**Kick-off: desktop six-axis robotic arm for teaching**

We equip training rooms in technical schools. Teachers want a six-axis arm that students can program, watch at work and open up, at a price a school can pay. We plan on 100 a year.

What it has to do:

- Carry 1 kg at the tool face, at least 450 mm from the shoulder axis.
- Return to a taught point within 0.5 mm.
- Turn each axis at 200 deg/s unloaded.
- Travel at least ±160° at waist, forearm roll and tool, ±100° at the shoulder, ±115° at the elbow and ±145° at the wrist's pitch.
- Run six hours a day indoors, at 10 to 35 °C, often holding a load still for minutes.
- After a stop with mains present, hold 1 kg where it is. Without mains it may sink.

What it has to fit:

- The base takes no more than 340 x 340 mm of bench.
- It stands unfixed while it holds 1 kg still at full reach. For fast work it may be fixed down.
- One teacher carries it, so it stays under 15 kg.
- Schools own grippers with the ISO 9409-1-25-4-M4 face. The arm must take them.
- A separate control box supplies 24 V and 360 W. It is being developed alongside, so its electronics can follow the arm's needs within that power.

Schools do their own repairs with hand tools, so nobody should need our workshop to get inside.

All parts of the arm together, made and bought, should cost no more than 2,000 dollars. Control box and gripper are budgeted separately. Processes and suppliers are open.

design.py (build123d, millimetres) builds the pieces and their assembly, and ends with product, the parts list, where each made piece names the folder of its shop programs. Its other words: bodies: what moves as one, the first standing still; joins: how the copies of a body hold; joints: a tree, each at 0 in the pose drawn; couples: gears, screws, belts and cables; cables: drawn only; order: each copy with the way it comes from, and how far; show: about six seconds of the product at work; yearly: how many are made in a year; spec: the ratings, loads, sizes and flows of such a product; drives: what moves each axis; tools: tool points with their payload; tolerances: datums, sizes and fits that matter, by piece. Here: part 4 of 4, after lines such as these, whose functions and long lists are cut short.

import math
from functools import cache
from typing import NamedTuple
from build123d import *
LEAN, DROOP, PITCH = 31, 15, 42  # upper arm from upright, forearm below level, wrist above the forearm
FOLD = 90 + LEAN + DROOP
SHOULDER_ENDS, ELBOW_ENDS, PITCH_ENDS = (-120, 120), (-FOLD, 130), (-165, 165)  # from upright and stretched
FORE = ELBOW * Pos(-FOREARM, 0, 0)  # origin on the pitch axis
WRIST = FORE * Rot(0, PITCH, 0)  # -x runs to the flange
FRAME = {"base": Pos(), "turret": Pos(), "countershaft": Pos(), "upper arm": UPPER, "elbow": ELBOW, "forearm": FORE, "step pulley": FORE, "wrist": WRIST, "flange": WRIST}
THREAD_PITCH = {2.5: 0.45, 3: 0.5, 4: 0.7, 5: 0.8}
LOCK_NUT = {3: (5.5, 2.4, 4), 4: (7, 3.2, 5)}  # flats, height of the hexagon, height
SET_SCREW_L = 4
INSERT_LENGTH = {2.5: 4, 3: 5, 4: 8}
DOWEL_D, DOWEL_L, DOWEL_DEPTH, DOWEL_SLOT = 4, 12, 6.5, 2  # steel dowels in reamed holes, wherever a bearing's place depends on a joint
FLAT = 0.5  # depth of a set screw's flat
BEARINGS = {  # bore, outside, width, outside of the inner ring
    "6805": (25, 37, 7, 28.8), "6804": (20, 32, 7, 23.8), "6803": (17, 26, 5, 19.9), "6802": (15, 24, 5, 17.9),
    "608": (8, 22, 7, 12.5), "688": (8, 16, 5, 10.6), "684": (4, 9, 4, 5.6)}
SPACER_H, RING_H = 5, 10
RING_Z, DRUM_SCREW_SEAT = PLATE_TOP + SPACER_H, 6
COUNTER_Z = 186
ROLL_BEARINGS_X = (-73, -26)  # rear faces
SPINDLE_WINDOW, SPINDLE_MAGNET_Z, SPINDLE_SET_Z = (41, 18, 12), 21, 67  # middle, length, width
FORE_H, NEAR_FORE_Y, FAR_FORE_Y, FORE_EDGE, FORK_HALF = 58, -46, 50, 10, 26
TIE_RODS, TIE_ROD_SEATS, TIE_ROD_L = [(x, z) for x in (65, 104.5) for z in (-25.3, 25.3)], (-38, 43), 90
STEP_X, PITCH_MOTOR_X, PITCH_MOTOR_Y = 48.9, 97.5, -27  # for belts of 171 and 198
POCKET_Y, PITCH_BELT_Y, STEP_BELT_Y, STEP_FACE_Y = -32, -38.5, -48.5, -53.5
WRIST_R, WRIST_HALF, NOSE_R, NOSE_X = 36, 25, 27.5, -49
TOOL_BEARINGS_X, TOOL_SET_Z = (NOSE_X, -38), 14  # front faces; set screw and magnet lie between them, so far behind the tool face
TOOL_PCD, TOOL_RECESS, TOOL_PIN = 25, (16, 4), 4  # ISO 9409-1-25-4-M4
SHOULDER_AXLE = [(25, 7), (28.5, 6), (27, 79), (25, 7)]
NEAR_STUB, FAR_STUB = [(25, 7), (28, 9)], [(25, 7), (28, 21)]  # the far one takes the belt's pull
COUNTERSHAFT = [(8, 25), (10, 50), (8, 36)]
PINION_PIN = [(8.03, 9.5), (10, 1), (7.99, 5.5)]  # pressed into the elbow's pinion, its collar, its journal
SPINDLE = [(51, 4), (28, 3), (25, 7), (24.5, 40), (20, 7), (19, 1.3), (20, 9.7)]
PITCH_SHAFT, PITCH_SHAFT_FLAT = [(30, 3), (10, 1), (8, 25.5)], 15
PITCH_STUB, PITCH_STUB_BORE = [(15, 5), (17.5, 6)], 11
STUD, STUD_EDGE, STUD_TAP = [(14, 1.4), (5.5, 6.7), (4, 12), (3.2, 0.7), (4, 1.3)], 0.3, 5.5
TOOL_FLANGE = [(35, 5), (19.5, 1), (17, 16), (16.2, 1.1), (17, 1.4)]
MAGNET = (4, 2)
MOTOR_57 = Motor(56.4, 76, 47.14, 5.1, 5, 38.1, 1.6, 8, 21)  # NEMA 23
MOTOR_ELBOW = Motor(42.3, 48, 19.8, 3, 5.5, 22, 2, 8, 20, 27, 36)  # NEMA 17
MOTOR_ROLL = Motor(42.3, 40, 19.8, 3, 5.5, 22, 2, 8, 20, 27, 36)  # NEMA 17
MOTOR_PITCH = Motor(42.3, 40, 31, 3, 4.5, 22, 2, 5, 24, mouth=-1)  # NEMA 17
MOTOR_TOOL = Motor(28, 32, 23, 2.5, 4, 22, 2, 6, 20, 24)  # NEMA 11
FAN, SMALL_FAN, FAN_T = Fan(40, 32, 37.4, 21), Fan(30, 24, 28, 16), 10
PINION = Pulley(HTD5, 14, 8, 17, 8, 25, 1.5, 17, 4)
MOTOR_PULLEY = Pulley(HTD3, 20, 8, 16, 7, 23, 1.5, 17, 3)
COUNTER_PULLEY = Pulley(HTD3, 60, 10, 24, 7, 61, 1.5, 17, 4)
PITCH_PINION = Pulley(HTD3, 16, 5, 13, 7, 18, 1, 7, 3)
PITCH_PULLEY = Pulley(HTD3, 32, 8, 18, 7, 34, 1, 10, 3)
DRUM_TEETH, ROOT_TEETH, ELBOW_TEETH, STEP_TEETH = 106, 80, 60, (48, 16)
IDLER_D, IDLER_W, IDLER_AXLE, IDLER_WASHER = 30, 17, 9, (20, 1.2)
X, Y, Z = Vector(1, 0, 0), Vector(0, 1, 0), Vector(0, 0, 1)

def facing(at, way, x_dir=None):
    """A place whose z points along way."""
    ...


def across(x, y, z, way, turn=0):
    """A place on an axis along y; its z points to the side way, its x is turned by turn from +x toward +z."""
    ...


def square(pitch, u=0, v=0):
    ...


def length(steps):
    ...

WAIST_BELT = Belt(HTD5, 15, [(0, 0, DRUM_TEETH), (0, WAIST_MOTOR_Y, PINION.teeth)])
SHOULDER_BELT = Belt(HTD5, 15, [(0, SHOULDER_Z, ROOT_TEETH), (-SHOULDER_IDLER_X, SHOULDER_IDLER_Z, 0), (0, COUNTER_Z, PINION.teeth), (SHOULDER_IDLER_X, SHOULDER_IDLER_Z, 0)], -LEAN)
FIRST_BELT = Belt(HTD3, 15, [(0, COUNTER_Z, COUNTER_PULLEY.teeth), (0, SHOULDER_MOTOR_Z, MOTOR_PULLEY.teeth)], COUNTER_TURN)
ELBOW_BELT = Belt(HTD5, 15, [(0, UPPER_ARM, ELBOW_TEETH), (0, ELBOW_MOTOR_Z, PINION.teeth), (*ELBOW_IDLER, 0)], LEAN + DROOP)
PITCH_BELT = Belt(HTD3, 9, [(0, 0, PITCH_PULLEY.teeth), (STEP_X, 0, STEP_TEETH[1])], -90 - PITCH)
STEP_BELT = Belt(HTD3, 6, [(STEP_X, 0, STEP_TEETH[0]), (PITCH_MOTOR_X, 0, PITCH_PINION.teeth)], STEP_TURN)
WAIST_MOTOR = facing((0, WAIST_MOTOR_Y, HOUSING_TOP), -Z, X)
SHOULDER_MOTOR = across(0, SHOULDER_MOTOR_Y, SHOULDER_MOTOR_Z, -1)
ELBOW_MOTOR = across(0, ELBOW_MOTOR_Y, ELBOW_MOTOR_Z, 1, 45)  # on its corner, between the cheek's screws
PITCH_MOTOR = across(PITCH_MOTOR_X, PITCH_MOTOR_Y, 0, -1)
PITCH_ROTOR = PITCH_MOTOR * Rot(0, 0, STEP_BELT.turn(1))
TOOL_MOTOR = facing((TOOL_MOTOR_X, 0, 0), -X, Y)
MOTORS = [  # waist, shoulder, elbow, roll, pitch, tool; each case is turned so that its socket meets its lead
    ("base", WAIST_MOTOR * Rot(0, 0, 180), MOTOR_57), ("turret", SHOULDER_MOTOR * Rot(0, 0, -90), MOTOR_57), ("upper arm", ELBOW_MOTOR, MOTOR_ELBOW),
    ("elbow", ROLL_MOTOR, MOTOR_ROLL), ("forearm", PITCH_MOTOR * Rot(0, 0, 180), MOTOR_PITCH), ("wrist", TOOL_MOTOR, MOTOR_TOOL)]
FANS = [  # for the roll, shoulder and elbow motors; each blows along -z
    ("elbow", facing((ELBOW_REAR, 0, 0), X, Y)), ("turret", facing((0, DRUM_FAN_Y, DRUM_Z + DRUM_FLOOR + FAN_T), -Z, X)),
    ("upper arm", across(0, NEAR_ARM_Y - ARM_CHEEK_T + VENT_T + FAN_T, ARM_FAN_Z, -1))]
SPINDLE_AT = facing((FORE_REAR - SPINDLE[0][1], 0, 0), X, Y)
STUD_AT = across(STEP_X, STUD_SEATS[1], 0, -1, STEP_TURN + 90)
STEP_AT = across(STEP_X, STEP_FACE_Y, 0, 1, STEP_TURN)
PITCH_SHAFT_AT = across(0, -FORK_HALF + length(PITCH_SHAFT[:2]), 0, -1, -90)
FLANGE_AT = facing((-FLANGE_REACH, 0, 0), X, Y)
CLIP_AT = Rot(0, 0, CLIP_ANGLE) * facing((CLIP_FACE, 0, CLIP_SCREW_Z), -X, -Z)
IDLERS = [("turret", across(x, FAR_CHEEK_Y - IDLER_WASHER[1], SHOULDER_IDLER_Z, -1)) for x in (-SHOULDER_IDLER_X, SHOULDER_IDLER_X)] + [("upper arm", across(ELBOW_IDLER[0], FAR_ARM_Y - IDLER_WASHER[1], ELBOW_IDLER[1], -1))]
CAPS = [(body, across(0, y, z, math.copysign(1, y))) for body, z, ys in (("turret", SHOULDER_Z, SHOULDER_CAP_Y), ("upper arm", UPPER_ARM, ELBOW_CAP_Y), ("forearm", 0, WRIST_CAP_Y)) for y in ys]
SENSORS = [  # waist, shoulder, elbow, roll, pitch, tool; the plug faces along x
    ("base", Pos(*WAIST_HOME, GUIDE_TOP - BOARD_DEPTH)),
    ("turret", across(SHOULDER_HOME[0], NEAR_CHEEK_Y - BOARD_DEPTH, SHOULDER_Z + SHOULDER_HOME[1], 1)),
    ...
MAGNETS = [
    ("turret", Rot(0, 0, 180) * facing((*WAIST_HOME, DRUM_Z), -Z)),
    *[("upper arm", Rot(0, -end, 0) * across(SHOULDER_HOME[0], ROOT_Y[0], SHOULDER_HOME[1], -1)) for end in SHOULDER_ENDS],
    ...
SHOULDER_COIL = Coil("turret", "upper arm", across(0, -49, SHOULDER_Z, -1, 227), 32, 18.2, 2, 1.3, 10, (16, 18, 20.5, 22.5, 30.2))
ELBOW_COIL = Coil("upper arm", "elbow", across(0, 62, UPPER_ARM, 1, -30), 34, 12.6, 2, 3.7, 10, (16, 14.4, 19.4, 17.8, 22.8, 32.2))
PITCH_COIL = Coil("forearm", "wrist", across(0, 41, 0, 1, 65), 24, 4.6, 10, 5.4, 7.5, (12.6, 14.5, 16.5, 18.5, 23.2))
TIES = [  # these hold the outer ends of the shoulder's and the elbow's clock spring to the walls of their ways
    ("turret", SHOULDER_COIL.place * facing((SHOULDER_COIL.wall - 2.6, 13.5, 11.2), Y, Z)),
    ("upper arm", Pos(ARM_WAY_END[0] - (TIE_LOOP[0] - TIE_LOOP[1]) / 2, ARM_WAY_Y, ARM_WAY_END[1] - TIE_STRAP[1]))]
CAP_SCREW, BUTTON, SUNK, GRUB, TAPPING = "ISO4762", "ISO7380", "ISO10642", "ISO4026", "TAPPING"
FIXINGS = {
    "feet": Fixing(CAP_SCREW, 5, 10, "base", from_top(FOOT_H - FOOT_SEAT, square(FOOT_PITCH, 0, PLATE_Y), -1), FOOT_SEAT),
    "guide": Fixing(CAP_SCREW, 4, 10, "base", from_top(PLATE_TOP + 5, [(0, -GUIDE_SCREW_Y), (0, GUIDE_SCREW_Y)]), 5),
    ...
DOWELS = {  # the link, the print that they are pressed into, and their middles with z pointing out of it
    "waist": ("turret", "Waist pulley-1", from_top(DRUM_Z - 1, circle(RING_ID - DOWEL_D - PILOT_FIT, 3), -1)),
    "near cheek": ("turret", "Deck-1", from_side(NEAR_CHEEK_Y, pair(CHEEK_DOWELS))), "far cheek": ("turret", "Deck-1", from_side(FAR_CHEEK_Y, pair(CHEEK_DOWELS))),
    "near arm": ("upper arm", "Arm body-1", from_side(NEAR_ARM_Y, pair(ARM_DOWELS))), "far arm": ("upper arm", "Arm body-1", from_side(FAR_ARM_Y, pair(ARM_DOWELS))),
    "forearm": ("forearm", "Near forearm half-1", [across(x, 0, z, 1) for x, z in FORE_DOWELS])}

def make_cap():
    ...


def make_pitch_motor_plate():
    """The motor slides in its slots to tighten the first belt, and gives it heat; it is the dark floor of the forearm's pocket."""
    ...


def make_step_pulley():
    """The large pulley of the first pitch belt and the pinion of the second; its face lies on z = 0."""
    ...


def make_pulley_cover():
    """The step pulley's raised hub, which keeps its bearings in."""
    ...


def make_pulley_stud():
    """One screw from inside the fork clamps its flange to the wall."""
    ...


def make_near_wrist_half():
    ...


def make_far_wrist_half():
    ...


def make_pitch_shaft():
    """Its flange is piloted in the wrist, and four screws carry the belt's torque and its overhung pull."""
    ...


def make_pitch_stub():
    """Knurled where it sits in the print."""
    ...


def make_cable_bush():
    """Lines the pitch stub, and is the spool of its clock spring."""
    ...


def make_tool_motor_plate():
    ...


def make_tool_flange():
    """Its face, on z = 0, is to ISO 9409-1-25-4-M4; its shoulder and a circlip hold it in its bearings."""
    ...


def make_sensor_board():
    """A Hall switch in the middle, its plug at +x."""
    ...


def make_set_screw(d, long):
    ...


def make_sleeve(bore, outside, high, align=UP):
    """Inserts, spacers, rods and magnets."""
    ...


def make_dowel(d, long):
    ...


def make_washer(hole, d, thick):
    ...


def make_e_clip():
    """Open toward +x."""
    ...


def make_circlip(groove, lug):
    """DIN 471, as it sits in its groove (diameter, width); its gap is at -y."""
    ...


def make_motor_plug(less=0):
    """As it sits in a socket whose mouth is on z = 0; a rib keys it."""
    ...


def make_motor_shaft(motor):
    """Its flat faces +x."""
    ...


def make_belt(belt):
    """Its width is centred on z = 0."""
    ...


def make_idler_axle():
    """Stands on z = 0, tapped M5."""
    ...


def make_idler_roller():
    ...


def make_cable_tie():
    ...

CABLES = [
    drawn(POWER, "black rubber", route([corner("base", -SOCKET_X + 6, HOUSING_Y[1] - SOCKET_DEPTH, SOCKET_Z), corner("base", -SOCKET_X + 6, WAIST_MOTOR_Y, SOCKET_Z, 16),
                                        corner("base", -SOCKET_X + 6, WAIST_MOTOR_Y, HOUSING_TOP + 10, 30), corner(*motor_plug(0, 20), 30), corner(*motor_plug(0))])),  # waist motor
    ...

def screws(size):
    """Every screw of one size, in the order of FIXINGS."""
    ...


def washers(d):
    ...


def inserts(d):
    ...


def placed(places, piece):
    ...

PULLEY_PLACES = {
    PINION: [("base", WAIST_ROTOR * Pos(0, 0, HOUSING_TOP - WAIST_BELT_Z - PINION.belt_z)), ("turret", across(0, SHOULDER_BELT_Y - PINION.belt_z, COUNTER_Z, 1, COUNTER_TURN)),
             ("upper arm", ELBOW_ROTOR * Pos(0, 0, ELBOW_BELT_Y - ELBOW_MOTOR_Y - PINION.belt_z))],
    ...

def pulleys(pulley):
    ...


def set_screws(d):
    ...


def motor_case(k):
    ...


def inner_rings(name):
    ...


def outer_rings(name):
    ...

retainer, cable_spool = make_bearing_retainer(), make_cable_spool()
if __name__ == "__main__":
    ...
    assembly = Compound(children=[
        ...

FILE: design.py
        FORE * PITCH_ROTOR * make_motor_shaft(MOTOR_PITCH),  # Pitch stepper shaft-1
        FORE * PITCH_MOTOR * make_pitch_motor_plate(),  # Pitch motor plate-1
        FORE * STUD_AT * make_pulley_stud(),  # Pulley stud-1
        FORE * STUD_AT * Pos(0, 0, length(STUD[:3])) * make_e_clip(),  # E-clip-1
        FORE * STEP_AT * make_step_pulley(),  # Step pulley-1
        FORE * STEP_AT * make_pulley_cover(),  # Pulley cover-1
        FORE * across(0, STEP_BELT_Y, 0, -1) * make_belt(STEP_BELT),  # First pitch belt-1
        FORE * across(0, PITCH_BELT_Y, 0, -1) * make_belt(PITCH_BELT),  # Second pitch belt-1
        WRIST * make_near_wrist_half(),  # Near wrist half-1
        WRIST * make_far_wrist_half(),  # Far wrist half-1
        WRIST * PITCH_SHAFT_AT * make_pitch_shaft(),  # Pitch shaft-1
        WRIST * across(0, FORK_HALF + PITCH_STUB[0][1], 0, -1) * make_pitch_stub(),  # Pitch stub-1
        PITCH_COIL.spool * make_cable_bush(),  # Cable bush-1
        *[coil.spool * cable_spool for coil in (SHOULDER_COIL, ELBOW_COIL)],  # Cable spool
        *placed(TIES, make_cable_tie()),  # Cable tie
        motor_case(5),  # Tool stepper-1
        WRIST * TOOL_MOTOR * make_motor_shaft(MOTOR_TOOL),  # Tool stepper shaft-1
        WRIST * TOOL_MOTOR * make_tool_motor_plate(),  # Tool motor plate-1
        WRIST * FLANGE_AT * make_tool_flange(),  # Tool flange-1
        WRIST * FLANGE_AT * Pos(0, 0, length(TOOL_FLANGE[:3])) * make_circlip(TOOL_FLANGE[3], 3.7),  # Small circlip-1
        *placed([(body, place * motor.socket) for body, place, motor in MOTORS], make_motor_plug()),  # Motor plug
        *placed([(body, place * Pos(0, 0, -DOWEL_L / 2)) for body, _, places in DOWELS.values() for place in places], make_dowel(DOWEL_D, DOWEL_L)),  # Dowel
        *placed(CAPS, make_cap()),  # Cap
        *placed(SENSORS, make_sensor_board()),  # Home sensor board
        *placed([(body, place * Pos(0, 0, -MAGNET[1])) for body, place in MAGNETS], make_sleeve(0, *MAGNET)),  # Home magnet
        *placed([(body, place * Pos(0, 0, -IDLER_WASHER[1])) for body, place in IDLERS], make_washer(5.3, *IDLER_WASHER)),  # Idler washer
        *placed(IDLERS, make_idler_axle()),  # Idler axle
        *placed(IDLERS, make_idler_roller()),  # Idler roller
        *pulleys(PINION),  # Pinion 5M
        *pulleys(MOTOR_PULLEY),  # Shoulder motor pulley
        *pulleys(COUNTER_PULLEY),  # Countershaft pulley
        *pulleys(PITCH_PINION),  # Pitch motor pulley
        *pulleys(PITCH_PULLEY),  # Pitch pulley
        *set_screws(4),  # Set screw M4
        FORE * SPINDLE_AT * facing((MOTOR_ROLL.shaft_d / 2 - FLAT + SET_SCREW_L, 0, SPINDLE_SET_Z), X) * make_set_screw(4, SET_SCREW_L),  # Set screw M4
        *set_screws(3),  # Set screw M3
        WRIST * FLANGE_AT * facing((MOTOR_TOOL.shaft_d / 2 - FLAT + SET_SCREW_L, 0, TOOL_SET_Z), X) * make_set_screw(3, SET_SCREW_L),  # Set screw M3
        *inner_rings("6805"),  # Bearing 6805 inner
        *outer_rings("6805"),  # Bearing 6805 outer
        *inner_rings("608"),  # Bearing 608 inner
        *outer_rings("608"),  # Bearing 608 outer
        *inner_rings("6804"),  # Bearing 6804 inner
        *outer_rings("6804"),  # Bearing 6804 outer
        *inner_rings("688"),  # Bearing 688 inner
        *outer_rings("688"),  # Bearing 688 outer
        *inner_rings("6802"),  # Bearing 6802 inner
        *outer_rings("6802"),  # Bearing 6802 outer
        *inner_rings("684"),  # Bearing 684 inner
        *outer_rings("684"),  # Bearing 684 outer
        *inner_rings("6803"),  # Bearing 6803 inner
        *outer_rings("6803"),  # Bearing 6803 outer
        *screws("ISO4762 M5x10"),  # Cap screw M5x10
        *screws("ISO4762 M5x25"),  # Cap screw M5x25
        *screws("ISO4762 M4x10"),  # Cap screw M4x10
        *screws("ISO4762 M4x16"),  # Cap screw M4x16
        *screws("ISO4762 M4x20"),  # Cap screw M4x20
        *screws("ISO4762 M4x25"),  # Cap screw M4x25
        *screws("ISO4762 M4x35"),  # Cap screw M4x35
        *screws("ISO4762 M3x8"),  # Cap screw M3x8
        *screws("ISO4762 M3x12"),  # Cap screw M3x12
        *screws("ISO4762 M3x16"),  # Cap screw M3x16
        *screws("ISO4762 M3x25"),  # Cap screw M3x25
        *screws("ISO4762 M2.5x6"),  # Cap screw M2.5x6
        *screws("ISO4762 M2.5x8"),  # Cap screw M2.5x8
        *screws("ISO7380 M3x6"),  # Button screw M3x6
        *screws("ISO7380 M3x8"),  # Button screw M3x8
        *screws("ISO7380 M3x10"),  # Button screw M3x10
        *screws("ISO10642 M3x8"),  # Countersunk screw M3x8
        *screws("ISO10642 M4x12"),  # Countersunk screw M4x12
        *screws("ISO4026 M4x12"),  # Jack screw M4x12
        *screws("ISO4026 M4x20"),  # Jack screw M4x20
        *screws("TAPPING 2.9x9.5"),  # Tapping screw 2.9x9.5
        *screws("TAPPING 2.9x16"),  # Tapping screw 2.9x16
        *screws("TAPPING 2.2x6.5"),  # Tapping screw 2.2x6.5
        *screws("TAPPING 2.2x9.5"),  # Tapping screw 2.2x9.5
        *washers(5),  # Washer M5
        *washers(4),  # Washer M4
        *washers(3),  # Washer M3
        *inserts(4),  # Insert M4
        *inserts(3),  # Insert M3
        *inserts(2.5),  # Insert M2.5
    ])


# ================================================================ product
def screw_name(fixing):
    kind = {CAP_SCREW: "Cap screw", BUTTON: "Button screw", SUNK: "Countersunk screw", GRUB: "Jack screw", TAPPING: "Tapping screw"}[fixing.standard]
    return f"{kind} {fixing.size.split()[1]}"


def fastener_copies():
    """The names of each fixing's screws and washers, of its inserts with the print that carries each, and of each pulley with its set screws."""
    count, screw_copies, washer_copies, insert_copies = {}, {}, {}, {}

    def numbered(piece):
        count[piece] = count.get(piece, 0) + 1
        return f"{piece}-{count[piece]}"

    for name, fixing in FIXINGS.items():
        screw_copies[name] = [numbered(screw_name(fixing)) for _ in fixing.places]
        washer_copies[name] = [numbered(f"Washer M{fixing.d:g}") for _ in fixing.places if fixing.washer]
        insert_copies[name] = [(numbered(f"Insert M{fixing.d:g}"), fixing.hosts[-1 if place.position.Y > 0 else 0]) for place in fixing.places if fixing.hosts]
    pulley_copies = {(pulley, k + 1): [numbered(PULLEY_NAMES[pulley]), *(numbered(f"Set screw M{pulley.screw}") for _ in range(2))] for pulley, places in PULLEY_PLACES.items() for k in range(len(places))}
    return screw_copies, washer_copies, insert_copies, pulley_copies


PULLEY_NAMES = {PINION: "Pinion 5M", MOTOR_PULLEY: "Shoulder motor pulley", COUNTER_PULLEY: "Countershaft pulley", PITCH_PINION: "Pitch motor pulley", PITCH_PULLEY: "Pitch pulley"}
SCREWS, WASHERS, INSERTS, PULLEYS = fastener_copies()
DOWEL_COPIES = [(link, host, name) for name, (link, host, places) in DOWELS.items() for _ in places]
MOTOR_COPIES = ["Stepper 57-1", "Stepper 57-2", "Elbow gearmotor-1", "Roll gearmotor-1", "Pitch stepper-1", "Tool stepper-1"]
MAGNET_HOSTS = {"turret": "Waist pulley-1", "upper arm": "Arm root-1", "elbow": "Far elbow half-1", "forearm": "Roll spindle-1", "wrist": "Far wrist half-1", "flange": "Tool flange-1"}


def copies(piece, *numbers):
    return [f"{piece}-{n}" for n in numbers]


def body(name, *members):
    """A body's copies, with its fasteners, caps, idlers, plug, sensor and magnets."""
    fixed = [n for n, f in FIXINGS.items() if f.body == name]
    lists = (("Cap", CAPS), ("Home sensor board", SENSORS), ("Home magnet", MAGNETS), ("Idler axle", IDLERS), ("Idler washer", IDLERS), ("Motor plug", MOTORS), ("Dowel", DOWEL_COPIES))
    fittings = [f"{piece}-{k + 1}" for piece, places in lists for k, (on, *_) in enumerate(places) if on == name]
    return [*members, *fittings, *(c for n in fixed for c in SCREWS[n] + WASHERS[n]), *(c for n in fixed for c, _ in INSERTS[n])]


def way(link, x, y, z):
    return [round(v, 6) for v in (FRAME[link] * Pos(x, y, z)).position - FRAME[link].position]


def hinge(name, on, moves, link, at, axis, span=None):
    joint = {"name": name, "type": "hinge", "on": on, "moves": moves, "at": list((FRAME[link] * Pos(*at)).position), "axis": way(link, *axis)}
    return joint | ({"range": list(span)} if span else {})

def put(names, link, direction, travel=60):
    return {"put": [names] if isinstance(names, str) else list(names), "from": way(link, *direction), "travel": travel}


def first(*names):
    return {"put": list(names)}


def group(name, *steps):
    return {"group": name, "steps": [step for item in steps for step in (item if isinstance(item, list) else [item])]}


def along(fixing, travel, side=1):
    return {"from": way(fixing.body, *fixing.places[0].z_axis.direction * side), "travel": travel}


def drive_in(*names):
    return [{"put": parts, **along(FIXINGS[n], FIXINGS[n].length + 2)} for n in names for parts in (WASHERS[n], SCREWS[n]) if parts]


def set_inserts(host):
    """One step for each pattern of inserts in a print."""
    return [{"put": names, **along(FIXINGS[n], 10, -1 if FIXINGS[n].behind else 1)} for n in FIXINGS if (names := [c for c, on in INSERTS[n] if on == host])]


def bearing(size, n):
    return [f"Bearing {size} inner-{n}", f"Bearing {size} outer-{n}"]


def fit_sensor(n):
    link, place = SENSORS[n - 1]
    return [put(f"Home sensor board-{n}", link, place.z_axis.direction, 10), *drive_in(f"sensor {n}")]


def fit_magnets(link):
    return [put(f"Home magnet-{k + 1}", link, place.z_axis.direction, 5) for k, (on, place) in enumerate(MAGNETS) if on == link]


def fit_dowels(*names):
    return [put([f"Dowel-{k + 1}" for k, (_, _, joint) in enumerate(DOWEL_COPIES) if joint == name], DOWELS[name][0], DOWELS[name][2][0].z_axis.direction, 10) for name in names]


def fit_plug(n):
    link, place, motor = MOTORS[n - 1]
    return put(f"Motor plug-{n}", link, (place * motor.socket).z_axis.direction, 8)


def fit_cap(n):
    link, place = CAPS[n - 1]
    return [put(f"Cap-{n}", link, place.z_axis.direction, 10), *drive_in(f"cap {n}")]


def ready_pulley(pulley, n):
    """Its second set screw is started beforehand, and tightened through the first one's opening with the shaft turned."""
    (link, place), (name, _, second) = PULLEY_PLACES[pulley][n - 1], PULLEYS[pulley, n]
    pin = [put("Pinion pin-1", link, place.z_axis.direction, 15)] if (pulley, link) == (PINION, "upper arm") else []
    return group(name, first(name), put(second, link, place.y_axis.direction, 8), pin)


def fit_pulley(pulley, n=1, side=1):
    (link, place), (name, screw, _) = PULLEY_PLACES[pulley][n - 1], PULLEYS[pulley, n]
    return [put(f"@{name}", link, place.z_axis.direction * side, 65), put(screw, link, place.x_axis.direction, 8)]


def fit_idler(n, side):
    return [put(parts, IDLERS[n - 1][0], X * side, 40) for parts in (f"Idler washer-{n}", [f"Idler axle-{n}", f"Idler roller-{n}"])]


def wound(name):
    return {"put": [name], "in_place": "wound"}  # an endless belt is laid over its wheels as they go in, while one end of their shafts is free


def tied(name):
    return {"put": [name], "in_place": "tied"}


NEAR, FAR = (0, -1, 0), (0, 1, 0)
ORDER = [step for item in [
    # Set screws, jack screws and all screws in steel or aluminium get a thread lock that is safe on plastics.
    # The cables are threaded in as each link is closed, and each clock spring is wound through the opening under its cap; clamp, clip and ties are tightened last
    *[ready_pulley(*key) for key in PULLEYS],
    # base
    *[group(f"foot {n}", first(f"Foot-{n}"), put(f"Foot sole-{n}", "base", -Z, 10)) for n in (1, 2, 3, 4)],
    first("Base plate-1"), *[put(f"@foot {n}", "base", -Z) for n in (1, 2, 3, 4)], drive_in("feet"), put("Rating plate-1", "base", Z), put(copies("Grommet", 1, 2), "base", Z),
    put("Cable guide-1", "base", Z), drive_in("guide"), fit_sensor(1), put("Cable clamp-1", "base", -Z), drive_in("clamp"),
    put(copies("Turntable spacer", 1, 2, 3, 4), "base", Z),
    group("waist pulley", first("Waist pulley-1"), fit_dowels("waist"), fit_magnets("turret"), put(["Fan-2", "Fan rotor-2"], "base", Z), drive_in("drum fan")),
    group("drum", first("Drum-1"), set_inserts("Drum-1"), put("@waist pulley", "base", -Z), put(["Turntable inner ring-1", "Turntable outer ring-1"], "base", -Z), drive_in("drum"),
          put("Harness clip-1", "base", CLIP_AT.z_axis.direction, 15), put("Lock nut M4-5", "base", CLIP_AT.z_axis.direction, 15), drive_in("clip")),
    put("@drum", "base", Z), drive_in("turntable"),
    group("waist motor", first("Stepper 57-1", "Stepper 57 shaft-1"), fit_pulley(PINION, 1)),
    group("waist drive", first("Drive housing-1"), put(copies("Lock nut M4", 1, 2, 3, 4), "base", -Z), put("@waist motor", "base", Z), drive_in("waist motor"),
          put(["Motor power socket-1", "Sensor socket-1"], "base", FAR), drive_in("sockets"), fit_plug(1)),
    put("@waist drive", "base", Z), wound("Waist belt-1"), drive_in("housing"),
    # turret: the near cheek comes last, so that a hand reaches into the drum to hook the first belt on
    group("shoulder motor", first("Stepper 57-2", "Stepper 57 shaft-2"), fit_pulley(MOTOR_PULLEY), put("Shoulder motor plate-1", "base", NEAR), drive_in("shoulder motor"), fit_plug(2)),
    put("@shoulder motor", "base", Z, 100), drive_in("motor plate"),
    group("deck", first("Deck-1"), set_inserts("Deck-1"), fit_dowels("near cheek", "far cheek")), put("@deck", "base", Z), drive_in("deck"),
    group("far shoulder cheek", first("Far shoulder cheek-1"), set_inserts("Far shoulder cheek-1"), put(bearing("6805", 2), "base", NEAR),
          put("Bearing retainer-2", "base", NEAR), drive_in("far retainer")),
    put("@far shoulder cheek", "base", FAR), drive_in("far cheek high", "far cheek low"),
    group("countershaft", first("Countershaft-1"), fit_pulley(PINION, 2), fit_pulley(COUNTER_PULLEY), put(bearing("608", 2), "base", FAR)),  # its seat is blind, so this bearing goes on the shaft first
    {"put": ["@countershaft"], "path": [[0, -9, 0], [0, 0, 60], [0, -100, 0]]}, wound("Countershaft belt-1"), drive_in("motor jacks"),
    group("arm root", first("Arm root-1"), set_inserts("Arm root-1"), fit_magnets("upper arm"), put("Shoulder axle-1", "base", NEAR, 100), put("Cable spool-1", "base", NEAR)),
    put("@arm root", "base", NEAR, 120), wound("Shoulder belt-1"),
    group("near shoulder cheek", first("Near shoulder cheek-1"), set_inserts("Near shoulder cheek-1"), put(bearing("6805", 1), "base", FAR), put(bearing("608", 1), "base", FAR),
          put("Bearing retainer-1", "base", FAR), drive_in("near retainer"), fit_sensor(2), tied("Cable tie-1")),
    put("@near shoulder cheek", "base", NEAR), drive_in("near cheek high", "near cheek low"), put("Countershaft collar-1", "base", NEAR), drive_in("collar"),
    fit_idler(1, -1), fit_idler(2, 1), drive_in("shoulder idlers", "shoulder jack"),
    # upper arm
    group("arm body", first("Arm body-1"), set_inserts("Arm body-1"), fit_dowels("near arm", "far arm")), put("@arm body", "upper arm", Z), drive_in("arm body"),
    group("elbow motor", first("Elbow gearmotor-1", "Elbow gearmotor shaft-1"), fit_plug(3)), put("@elbow motor", "base", NEAR, 100), drive_in("elbow motor"), fit_pulley(PINION, 3),
    group("near arm cheek", first("Near arm cheek-1"), set_inserts("Near arm cheek-1"), put(bearing("6805", 3), "base", FAR)),
    put("@near arm cheek", "base", NEAR), drive_in("near arm"),
    # wrist
    group("tool flange", first("Tool flange-1"), put(bearing("6803", 1), "wrist", X), fit_magnets("flange"),  # the magnet's rim stands above the journal, so the front bearing goes on first
          put(bearing("6803", 2), "wrist", X), put("Small circlip-1", "wrist", X, 10)),
    group("tool drive", first("Tool stepper-1", "Tool stepper shaft-1"), put("Tool motor plate-1", "wrist", -X), drive_in("tool motor"), put("@tool flange", "wrist", -X), put("Set screw M3-7", "wrist", FAR, 10), fit_plug(6)),
    group("near wrist half", first("Near wrist half-1"), set_inserts("Near wrist half-1"), put("Pitch shaft-1", "base", NEAR), drive_in("pitch shaft")),
    group("wrist", first("Far wrist half-1"), set_inserts("Far wrist half-1"), put("Pitch stub-1", "base", FAR), put("Cable bush-1", "base", FAR), fit_magnets("wrist"), fit_sensor(6),
          put("@tool drive", "base", NEAR), put("@near wrist half", "base", NEAR), drive_in("wrist halves", "nose", "tool plate")),
    # forearm
    group("pitch motor", first("Pitch stepper-1", "Pitch stepper shaft-1"), put("Pitch motor plate-1", "base", NEAR), drive_in("pitch motor"), fit_pulley(PITCH_PINION), fit_plug(5)),
    group("near forearm half", first("Near forearm half-1"), set_inserts("Near forearm half-1"), fit_dowels("forearm"), put(bearing("688", 1), "base", FAR), put("Pulley stud-1", "base", NEAR), drive_in("pulley stud"),
          put("@pitch motor", "base", FAR), drive_in("pitch plate front", "pitch plate rear")),
    group("step pulley", first("Step pulley-1"), *[put(bearing("684", n), "base", NEAR) for n in (1, 2, 3)]),
    group("roll drive", first("Roll gearmotor-1", "Roll gearmotor shaft-1"), put("Roll motor plate-1", "elbow", -X), drive_in("roll motor"), fit_plug(4)),
    group("forearm", first("Far forearm half-1"), set_inserts("Far forearm half-1"), put(bearing("6802", 1), "base", NEAR), fit_sensor(5),
          put("@wrist", "base", NEAR), put("@near forearm half", "base", NEAR),
          put(copies("Tie rod", 1, 2, 3, 4), "base", NEAR, TIE_ROD_L), put(copies("Dome nut M3", 1, 2, 3, 4), "base", NEAR, 15), put(copies("Lock nut M3", 1, 2, 3, 4), "base", FAR, 15),
          fit_pulley(PITCH_PULLEY, side=-1), put("@step pulley", "base", NEAR), {"put": ["E-clip-1"], "path": [way("forearm", *STUD_AT.x_axis.direction * -5), [0, -10, 0]]},
          put("Pulley cover-1", "base", NEAR, 10), drive_in("step pulley"),
          wound("Second pitch belt-1"), wound("First pitch belt-1"),
          put("Roll spindle-1", "elbow", X), drive_in("spindle"), fit_magnets("forearm"), put(bearing("6805", 5), "elbow", X, 70), put(bearing("6804", 1), "elbow", X), put("Circlip-1", "elbow", X, 20),
          put("@roll drive", "elbow", X), put("Set screw M4-9", "elbow", FAR, 10)),
    # elbow
    group("near elbow half", first("Near elbow half-1"), put("Near elbow stub-1", "base", NEAR)),
    group("elbow", first("Far elbow half-1"), set_inserts("Far elbow half-1"), put("Far elbow stub-1", "base", FAR), put("Cable spool-2", "base", FAR), fit_magnets("elbow"), fit_sensor(4),
          put("@forearm", "base", NEAR), put("@near elbow half", "base", NEAR), drive_in("elbow halves", "roll plate"),
          put(["Fan-1", "Fan rotor-1"], "elbow", X), drive_in("fan"), put(copies("Cable pad", 1, 2), "elbow", Z), put("Tie mount-1", "elbow", Z)),
    put("@elbow", "base", FAR, 120), wound("Elbow belt-1"),
    group("far arm cheek", first("Far arm cheek-1"), set_inserts("Far arm cheek-1"), put(bearing("6805", 4), "base", NEAR), put(bearing("688", 2), "base", NEAR), fit_sensor(3), tied("Cable tie-2")),
    put("@far arm cheek", "base", FAR), drive_in("far arm"), fit_idler(3, 1), drive_in("elbow idler", "elbow jack"),
    # covers
    put(["Small fan-1", "Small fan rotor-1"], "base", NEAR), put("Vent cover-1", "base", NEAR), drive_in("vent"), *[fit_cap(n) for n in range(1, 7)],
    wound("Spiral wrap-1"),
] for step in (item if isinstance(item, list) else [item])]


def folder(name):
    return name.lower().replace(" ", "_")


def made(name, material, finish):
    return {name: {"folder": folder(name), "material": material, "finish": finish}}


def tapped(d, start, end):
    return {"male": False, "d": d, "pitch": THREAD_PITCH[d], "from": list(start), "to": list(end)}


def bought(name, what, material, finish, grams, **more):
    return {name: {"bought": what, "material": material, "finish": finish, "grams": grams, **more}}


def motor_pieces(name, motor, what, grams):
    holes = [tapped(motor.hole_d, (u, v, 0), (u, v, -motor.hole_depth)) for u, v in square(motor.holes) if motor.hole_d <= 3]
    return bought(name, what, "laminated steel", "black paint", grams, threads=holes) | bought(f"{name} shaft", what, "stainless steel 303", "ground steel", round(motor.shaft_d ** 2 / 5))


def pulley_piece(pulley, grams):
    what = f"timing pulley HTD {pulley.form.pitch}M, {pulley.teeth} teeth, {pulley.face // 3 * 3} mm belt, bore {pulley.bore}"
    holes = [tapped(pulley.screw, *(radial * d / 2 + Z * pulley.hub_l / 2 for d in (pulley.bore, pulley.hub_d))) for radial in (X, Y)]
    return bought(PULLEY_NAMES[pulley], what, "aluminium 6061", "aluminium", grams, threads=holes)


def belt_piece(name, belt):
    what = f"timing belt HTD {belt.form.pitch}M, {belt.width} wide, endless, {belt.count * belt.form.pitch} long, {belt.count} teeth"
    return bought(name, what, "rubber", "black rubber", round(belt.length * belt.width * belt.form.pitch / 1470, 1), flexible=True)


GREY = "#5d5a66 plastic"
PRINTS = ["Cable guide", "Cable clamp", "Drive housing", "Waist pulley", "Drum", "Deck", "Near shoulder cheek", "Far shoulder cheek", "Arm root", "Arm body", "Near arm cheek", "Far arm cheek", "Vent cover", "Cap",
          "Near elbow half", "Far elbow half", "Near forearm half", "Far forearm half", "Step pulley", "Pulley cover", "Near wrist half", "Far wrist half", "Cable bush", "Cable spool"]
TURNTABLE, IDLER = "aluminium ball turntable bearing 200 x 140 x 10", "smooth aluminium belt idler roller 30 x 17 on two ball bearings, axle tapped M5"
COOLER, SMALL_COOLER = "axial fan 40 x 40 x 10, 24 V 1.2 W, 11 m3/h", "axial fan 30 x 30 x 10, 24 V 1.2 W, 6 m3/h"
PIECES = [
    *[made(name, "PETG", GREY) for name in PRINTS],
    made("Base plate", "mild steel S235", "#18181a paint"), made("Rating plate", "aluminium 5052-H32", "aluminium"),
    made("Bearing retainer", "mild steel S235", "zinc steel"), *[made(f"{axis} motor plate", "aluminium 5052-H32", "aluminium") for axis in ("Shoulder", "Roll", "Tool")],
    made("Pitch motor plate", "aluminium 5052-H32", "#1a1a1c anodised"), made("Foot", "free-cutting steel 11SMnPb30", "blackened steel"), made("Foot sole", "rubber EPDM", "black rubber"),
    *[made(name, "stainless steel 303", "stainless steel") for name in ("Pitch shaft", "Pitch stub", "Pulley stud", "Pinion pin")],
    *[made(name, "aluminium 6061-T6", "aluminium") for name in ("Shoulder axle", "Near elbow stub", "Far elbow stub")],
    made("Countershaft", "alloy steel 42CrMo4", "blackened steel"), made("Countershaft collar", "brass C360", "brass"),
    made("Roll spindle", "aluminium 7075-T6", "#1a1a1c anodised"), made("Tool flange", "aluminium 6061-T6", "#6a6772 anodised"),
    made("Cable pad", "rubber EPDM", "black rubber"), made("Home sensor board", "FR4", "green plastic"),
    motor_pieces("Stepper 57", MOTOR_57, "NEMA 23 stepper motor, 56 x 76, D shaft 8, 1.9 N m, 2.8 A", 1040),
    motor_pieces("Elbow gearmotor", MOTOR_ELBOW, "NEMA 17 geared stepper motor, 42 x 48, 2 A, planetary gearbox 5.18:1, 2.55 N m at its D shaft 8", 540),
    motor_pieces("Roll gearmotor", MOTOR_ROLL, "NEMA 17 geared stepper motor, 42 x 40, 1.5 A, planetary gearbox 5.18:1, 1.95 N m at its D shaft 8", 450),
    motor_pieces("Pitch stepper", MOTOR_PITCH, "NEMA 17 stepper motor, 42 x 40, D shaft 5, 0.42 N m, 1.7 A", 275),
    motor_pieces("Tool stepper", MOTOR_TOOL, "NEMA 11 geared stepper motor, 28 x 32, 0.67 A, planetary gearbox 10:1, 0.54 N m at its D shaft 6", 200),
    bought("Motor plug", "plug housing JST XHP-4 with crimp contacts, 3 A", "PA6", "white plastic", 0.5),
    pulley_piece(PINION, 19), pulley_piece(MOTOR_PULLEY, 14), pulley_piece(COUNTER_PULLEY, 135), pulley_piece(PITCH_PINION, 6), pulley_piece(PITCH_PULLEY, 24),
    belt_piece("Waist belt", WAIST_BELT), belt_piece("Countershaft belt", FIRST_BELT), belt_piece("Shoulder belt", SHOULDER_BELT),
    belt_piece("Elbow belt", ELBOW_BELT), belt_piece("First pitch belt", STEP_BELT), belt_piece("Second pitch belt", PITCH_BELT),
    bought("Turntable outer ring", TURNTABLE, "aluminium", "aluminium", 220), bought("Turntable inner ring", TURNTABLE, "aluminium", "aluminium", 270),
    bought("Turntable spacer", "aluminium round spacer M4 x 5, plain, outside 8", "aluminium", "aluminium", 0.5),
    bought("Idler axle", IDLER, "steel", "zinc steel", 8, threads=[tapped(5, (0, 0, 0), (0, 0, 12))]), bought("Idler roller", IDLER, "aluminium", "#1a1a1c anodised", 32),
    bought("Fan", COOLER, "pbt, glass-filled", "black plastic", 10), bought("Fan rotor", COOLER, "pbt, glass-filled", "black plastic", 7),
    bought("Small fan", SMALL_COOLER, "pbt, glass-filled", "black plastic", 5), bought("Small fan rotor", SMALL_COOLER, "pbt, glass-filled", "black plastic", 4),
    bought("Grommet", "rubber grommet, open, for a 30 mm hole, 5 mm panel", "rubber", "black rubber", 3),
    bought("Motor power socket", "circular connector WS28, flanged panel socket, 26 pins, 5 A", "zinc alloy", "nickel", 45),
    bought("Sensor socket", "circular connector WS28, flanged panel socket, 12 pins, 5 A", "zinc alloy", "nickel", 42),
    bought("Harness clip", "nylon P-clip 10 mm, 10 wide, M4", "PA6", "black plastic", 1), bought("Tie mount", "adhesive cable tie mount 10 x 10", "PA6", "black plastic", 0.4),
    bought("Cable tie", "nylon cable tie 2.5 x 100", "PA6", "black plastic", 0.2, flexible=True),
    bought("Spiral wrap", "spiral cable wrap 13 x 1, polyethylene", "LDPE", "black plastic", 7, flexible=True),
    bought("Circlip", "shaft circlip DIN 471 20 x 1.2, groove 19 x 1.3", "spring steel", "blackened spring steel", 1.3),
    bought("Small circlip", "shaft circlip DIN 471 17 x 1, groove 16.2 x 1.1", "spring steel", "blackened spring steel", 0.8),
    {"Dowel": {"bought": f"ISO2338 {DOWEL_D}x{DOWEL_L}"}},
    {"E-clip": {"bought": "DIN6799 3.2", "flexible": True}, "Home magnet": {"bought": "MAGNET 4x2"}, **{f"Lock nut M{d}": {"bought": f"ISO10511 M{d}"} for d in LOCK_NUT}},
    {"Washer M4": {"bought": "ISO7089 M4", "finish": "stainless steel"}},
    bought("Washer M5", "large or penny washer ISO7093 M5, 15 x 1.2, zinc steel", "mild steel", "zinc steel", 1.45),
    bought("Washer M3", "large or penny washer ISO7093 M3, 9 x 0.8, zinc steel", "mild steel", "zinc steel", 0.35),
    bought("Idler washer", "large or penny washer M5, 20 x 1.2, zinc steel", "mild steel", "zinc steel", 2.75),
    {"Tie rod": {"bought": f"ROD M3x{TIE_ROD_L}"}, "Dome nut M3": {"bought": "DIN1587 M3", "finish": "stainless steel"}},
    {f"Set screw M{d}": {"bought": f"ISO4026 M{d}x{SET_SCREW_L}"} for d in (3, 4)},
    {f"Insert M{d:g}": {"bought": f"INSERT M{d:g}x{long}"} for d, long in INSERT_LENGTH.items()},
    {f"Bearing {size} {ring}": {"bought": f"BEARING {size}"} for size in BEARINGS for ring in ("inner", "outer")},
    {screw_name(f): {"bought": f.size, "finish": "blackened steel" if name == "pitch plate rear" else "stainless steel"} for name, f in FIXINGS.items()},
]
BEARING_SEATS = [  # size, number, the piece in the bore, the piece round it
    ("6805", 1, "Shoulder axle-1", "Near shoulder cheek-1"), ("6805", 2, "Shoulder axle-1", "Far shoulder cheek-1"), ("6805", 3, "Near elbow stub-1", "Near arm cheek-1"), ("6805", 4, "Far elbow stub-1", "Far arm cheek-1"),
    ("6805", 5, "Roll spindle-1", None), ("6804", 1, "Roll spindle-1", None), ("608", 1, "Countershaft-1", "Near shoulder cheek-1"), ("608", 2, "Countershaft-1", "Far shoulder cheek-1"),
    ("688", 1, "Pitch shaft-1", "Near forearm half-1"), ("688", 2, "Pinion pin-1", "Far arm cheek-1"), ("6802", 1, "Pitch stub-1", "Far forearm half-1"),
    *[("684", n, "Pulley stud-1", "Step pulley-1") for n in (1, 2, 3)], *[("6803", n, "Tool flange-1", None) for n in (1, 2)]]
BELT_EFFICIENCY, PULL_OUT = 0.98, 0.7


def drive(joint, motor, number, holding, *stages):
    """A stepper is rated at half of its holding torque, and slips at 0.7 of it when it microsteps. The speed is reached unloaded."""
    torque = holding * math.prod(ratio * BELT_EFFICIENCY for ratio in stages)
    return {"joint": joint, "by": [f"{motor}-{number}", f"{motor} shaft-{number}"], "rated": round(torque / 2, 2), "peak": round(torque * PULL_OUT, 2), "speed": 200, "brake": False}


def journals(steps, *numbers, size="js6", recesses=()):
    """The bearing seats of a turned piece, and a centring recess in its face."""
    seats = [{"at": [-steps[k][0] / 2, 0, length(steps[:k]) + steps[k][1] / 2], "size": size, "ra": 0.8} for k in numbers]
    return {"general": "ISO 2768-mK", "features": seats + [{"at": [-d / 2, 0, depth / 2], "size": "H7"} for d, depth in recesses]}


def belted(follows, driver, wheel, driving_wheel, belt):
    return {"follows": follows, "drive": driver, "between": [wheel, driving_wheel], "belt": belt}


product = {
    "name": "Desktop six-axis robot arm",
    "yearly": 100,
    "pieces": {name: entry for pieces in PIECES for name, entry in pieces.items()},
    "bodies": {
        "base": body("base", "Base plate-1"),
        "waist rotor": ["Stepper 57 shaft-1", *PULLEYS[PINION, 1]],
        "turret": body("turret", "Drum-1", "Waist pulley-1", "Turntable inner ring-1", "Deck-1", "Near shoulder cheek-1", "Far shoulder cheek-1", "Stepper 57-2", "Shoulder motor plate-1", "Countershaft belt-1", "Shoulder belt-1",
                       "Harness clip-1", "Cable tie-1", "Lock nut M4-5", "Spiral wrap-1", "Fan-2", *copies("Bearing retainer", 1, 2), *copies("Bearing 6805 outer", 1, 2), *copies("Bearing 608 outer", 1, 2)),
        "shoulder rotor": ["Stepper 57 shaft-2", *PULLEYS[MOTOR_PULLEY, 1]],
        "countershaft": body("countershaft", "Countershaft-1", "Countershaft collar-1", *PULLEYS[COUNTER_PULLEY, 1], *PULLEYS[PINION, 2], *copies("Bearing 608 inner", 1, 2)),
        "upper arm": body("upper arm", "Arm root-1", "Shoulder axle-1", "Cable spool-1", "Arm body-1", "Near arm cheek-1", "Far arm cheek-1", "Vent cover-1", "Small fan-1", "Elbow gearmotor-1", "Elbow belt-1", "Bearing 688 outer-2",
                          "Cable tie-2", *copies("Bearing 6805 inner", 1, 2), *copies("Bearing 6805 outer", 3, 4)),
        "elbow rotor": ["Elbow gearmotor shaft-1", *PULLEYS[PINION, 3], "Pinion pin-1", "Bearing 688 inner-2"],
        "elbow": body("elbow", "Far elbow half-1", "Near elbow half-1", "Roll gearmotor-1", "Roll motor plate-1", "Fan-1", "Tie mount-1", "Bearing 6805 outer-5", "Bearing 6804 outer-1",
                      "Near elbow stub-1", "Far elbow stub-1", "Cable spool-2", *copies("Cable pad", 1, 2), *copies("Bearing 6805 inner", 3, 4)),
        "fan rotor": ["Fan rotor-1"], "drum fan rotor": ["Fan rotor-2"], "arm fan rotor": ["Small fan rotor-1"],
        "forearm": body("forearm", "Far forearm half-1", "Near forearm half-1", "Roll spindle-1", "Roll gearmotor shaft-1", "Set screw M4-9", "Circlip-1", "Pitch stepper-1", "Pitch motor plate-1", "Pulley stud-1", "E-clip-1",
                        "First pitch belt-1", "Second pitch belt-1", "Bearing 6805 inner-5", "Bearing 6804 inner-1", "Bearing 688 outer-1", "Bearing 6802 outer-1", *copies("Bearing 684 inner", 1, 2, 3),
                        *copies("Tie rod", 1, 2, 3, 4), *copies("Dome nut M3", 1, 2, 3, 4), *copies("Lock nut M3", 1, 2, 3, 4)),
        "pitch rotor": ["Pitch stepper shaft-1", *PULLEYS[PITCH_PINION, 1]],
        "step pulley": body("step pulley", "Step pulley-1", "Pulley cover-1", *copies("Bearing 684 outer", 1, 2, 3)),
        "wrist": body("wrist", "Far wrist half-1", "Near wrist half-1", "Pitch shaft-1", "Pitch stub-1", "Cable bush-1", *PULLEYS[PITCH_PULLEY, 1], "Tool stepper-1", "Tool motor plate-1",
                      "Bearing 688 inner-1", "Bearing 6802 inner-1", *copies("Bearing 6803 outer", 1, 2)),
        "flange": body("flange", "Tool flange-1", "Tool stepper shaft-1", "Set screw M3-7", "Small circlip-1", *copies("Bearing 6803 inner", 1, 2)),
        **{f"idler {n}": [f"Idler roller-{n}"] for n in (1, 2, 3)},
    },
    "joins": [
        *[[insert, host, "press"] for pairs in INSERTS.values() for insert, host in pairs],  # melted in with a hot tip
        *[[ring, holder, "press"] for size, n, *holders in BEARING_SEATS for ring, holder in zip(bearing(size, n), holders) if holder],  # inner rings are a light push fit between shoulders
        *[[f"Home magnet-{k + 1}", MAGNET_HOSTS[link], "glue"] for k, (link, _) in enumerate(MAGNETS)],
        *[[f"Dowel-{k + 1}", host, "press"] for k, (_, host, _) in enumerate(DOWEL_COPIES)], ["Pinion pin-1", "Pinion 5M-3", "press"],
        *[[f"Motor plug-{k + 1}", motor, "press"] for k, motor in enumerate(MOTOR_COPIES)],
        *[[f"Foot sole-{n}", f"Foot-{n}", "glue"] for n in (1, 2, 3, 4)],
        ["Shoulder axle-1", "Arm root-1", "press"], ["Near elbow stub-1", "Near elbow half-1", "press"], ["Far elbow stub-1", "Far elbow half-1", "press"],
        ["Pitch stub-1", "Far wrist half-1", "press"], ["Cable bush-1", "Pitch stub-1", "glue"], ["Circlip-1", "Roll spindle-1", "snap"], ["Small circlip-1", "Tool flange-1", "snap"],
        ["Cable spool-1", "Shoulder axle-1", "glue"], ["Cable spool-2", "Far elbow stub-1", "glue"], ["Cable tie-1", "Near shoulder cheek-1", "tie"], ["Cable tie-2", "Far arm cheek-1", "tie"],
        ["Rating plate-1", "Base plate-1", "glue"], ["Tie mount-1", "Near elbow half-1", "glue"], ["Cable pad-1", "Far elbow half-1", "glue"], ["Cable pad-2", "Far elbow half-1", "glue"],
    ],
    "joints": [
        hinge("waist", "base", "turret", "base", (0, 0, RING_Z + RING_H / 2), Z, (-180, 180)),
        hinge("shoulder", "turret", "upper arm", "upper arm", (0, 0, 0), Y, [end - LEAN for end in SHOULDER_ENDS]),
        hinge("elbow", "upper arm", "elbow", "elbow", (0, 0, 0), Y, [end + FOLD for end in ELBOW_ENDS]),
        hinge("roll", "elbow", "forearm", "elbow", (ROLL_BEARINGS_X[0], 0, 0), X, (-180, 180)),
        hinge("pitch", "forearm", "wrist", "wrist", (0, 0, 0), Y, [end - PITCH for end in PITCH_ENDS]),
        hinge("tool", "wrist", "flange", "wrist", (NOSE_X, 0, 0), X, (-180, 180)),
        hinge("waist rotor", "base", "waist rotor", "base", WAIST_MOTOR.position, Z),
        hinge("countershaft", "turret", "countershaft", "turret", (0, 0, COUNTER_Z), Y),
        hinge("shoulder rotor", "turret", "shoulder rotor", "turret", SHOULDER_MOTOR.position, Y),
        hinge("elbow rotor", "upper arm", "elbow rotor", "upper arm", ELBOW_MOTOR.position, Y),
        hinge("step pulley", "forearm", "step pulley", "forearm", (STEP_X, STEP_BELT_Y, 0), Y),
        hinge("pitch rotor", "forearm", "pitch rotor", "forearm", PITCH_MOTOR.position, Y),
        *[hinge(name, link, f"{name} rotor", link, (place * Pos(0, 0, FAN_T / 2)).position, place.z_axis.direction)
          for name, (link, place) in zip(("fan", "drum fan", "arm fan"), FANS)],  # their own motors turn them whenever the power is on
        *[hinge(f"idler {k + 1}", link, f"idler {k + 1}", link, (place * Pos(0, 0, IDLER_W / 2)).position, Y) for k, (link, place) in enumerate(IDLERS)],  # the belts' backs turn them
    ],
    "couples": [
        belted("waist rotor", "waist", "Pinion 5M-1", "Waist pulley-1", "Waist belt-1"),
        belted("countershaft", "shoulder", "Pinion 5M-2", "Arm root-1", "Shoulder belt-1"),
        belted("shoulder rotor", "countershaft", "Shoulder motor pulley-1", "Countershaft pulley-1", "Countershaft belt-1"),
        belted("elbow rotor", "elbow", "Pinion 5M-3", "Far elbow half-1", "Elbow belt-1"),
        belted("step pulley", "pitch", "Step pulley-1", "Pitch pulley-1", "Second pitch belt-1"),
        belted("pitch rotor", "step pulley", "Pitch motor pulley-1", "Step pulley-1", "First pitch belt-1"),
    ],
    "drives": [
        drive("waist", "Stepper 57", 1, 1.9, DRUM_TEETH / PINION.teeth),
        drive("shoulder", "Stepper 57", 2, 1.9, ROOT_TEETH / PINION.teeth, COUNTER_PULLEY.teeth / MOTOR_PULLEY.teeth),
        drive("elbow", "Elbow gearmotor", 1, 2.55, ELBOW_TEETH / PINION.teeth),
        drive("roll", "Roll gearmotor", 1, 1.95),
        drive("pitch", "Pitch stepper", 1, 0.42, STEP_TEETH[0] / PITCH_PINION.teeth, PITCH_PULLEY.teeth / STEP_TEETH[1]),
        drive("tool", "Tool stepper", 1, 0.54),
    ],
    "tools": [{"on": "Tool flange-1", "at": list((WRIST * FLANGE_AT).position), "payload_kg": 1}],
    # Supply: the control box (110 or 220 V, 360 W, fused and earthed) is left out. It holds the six chopper drivers on a 24 V, 15 A rail, and the stop button.
    # The button's relay cuts that rail and throws the windings of shoulder, elbow, roll, pitch and tool over to a 5 V, 15 A holding supply, each through a resistor for 0.7 of its rated current:
    # they lock at the nearest step and can't run. Without mains a second relay shorts them, which slows the sinking arm. There are no brakes or encoders.
    # Fans and sensors are fed ahead of the button's relay, so the holding motors stay cooled.
    # Motor socket, 5 A a pin, four pins to a driver: waist and shoulder 2.8 A on 4 x 0.33 mm2 (AWG 22, the most that their plugs take); elbow 2 A, pitch 1.7 A and roll 1.5 A on 4 x 0.25 mm2; tool 0.67 A on 4 x 0.14 mm2.
    # These are the peaks of the microstep sines, and they stay on at rest. Each lead ends in a keyed plug (3 A) at its motor, whose housing goes on the crimped contacts once the lead is threaded.
    # The leads have no sheath: each is a twist of fine-stranded FEP cores, 1.6 across for 0.33 mm2, 1.2 for 0.25, 0.9 for 0.14 and 0.7 for the signals, so no core bends under 7 diameters.
    # Sensor socket: 5 V, 0.1 A, ground and one home input for each of the six sensor boards; 24 V, 0.15 A for the fans of shoulder, elbow and roll motor, a pair of cores to each.
    "cables": CABLES,
    "order": ORDER,
    "show": [
        {"move": {"shoulder": -70, "elbow": 55, "pitch": -100}, "seconds": 1.3},
        {"move": {"shoulder": -25, "elbow": 95, "pitch": -60}, "seconds": 1},
        {"move": {"waist": 100, "roll": 90, "tool": 180}, "seconds": 1.2},
        {"move": {"shoulder": -70, "elbow": 55, "roll": 0, "pitch": -100, "tool": -90}, "seconds": 1.2},
        {"move": {"waist": 0, "shoulder": 0, "elbow": 0, "pitch": 0, "tool": 0}, "seconds": 1.5},
    ],
    "tolerances": {
        "Shoulder axle": journals(SHOULDER_AXLE, 0, 3), "Countershaft": journals(COUNTERSHAFT, 0, 2), "Near elbow stub": journals(NEAR_STUB, 0), "Far elbow stub": journals(FAR_STUB, 0),
        "Roll spindle": journals(SPINDLE, 2, 4), "Pulley stud": journals(STUD, 2), "Pitch shaft": journals(PITCH_SHAFT, 2), "Pitch stub": journals(PITCH_STUB, 0),
        "Tool flange": journals(TOOL_FLANGE, 2, recesses=[TOOL_RECESS]), "Pinion pin": journals(PINION_PIN, 0, 2),
    },
    "spec": {"grams": 14200, "volts": 24, "watts": 360},
}
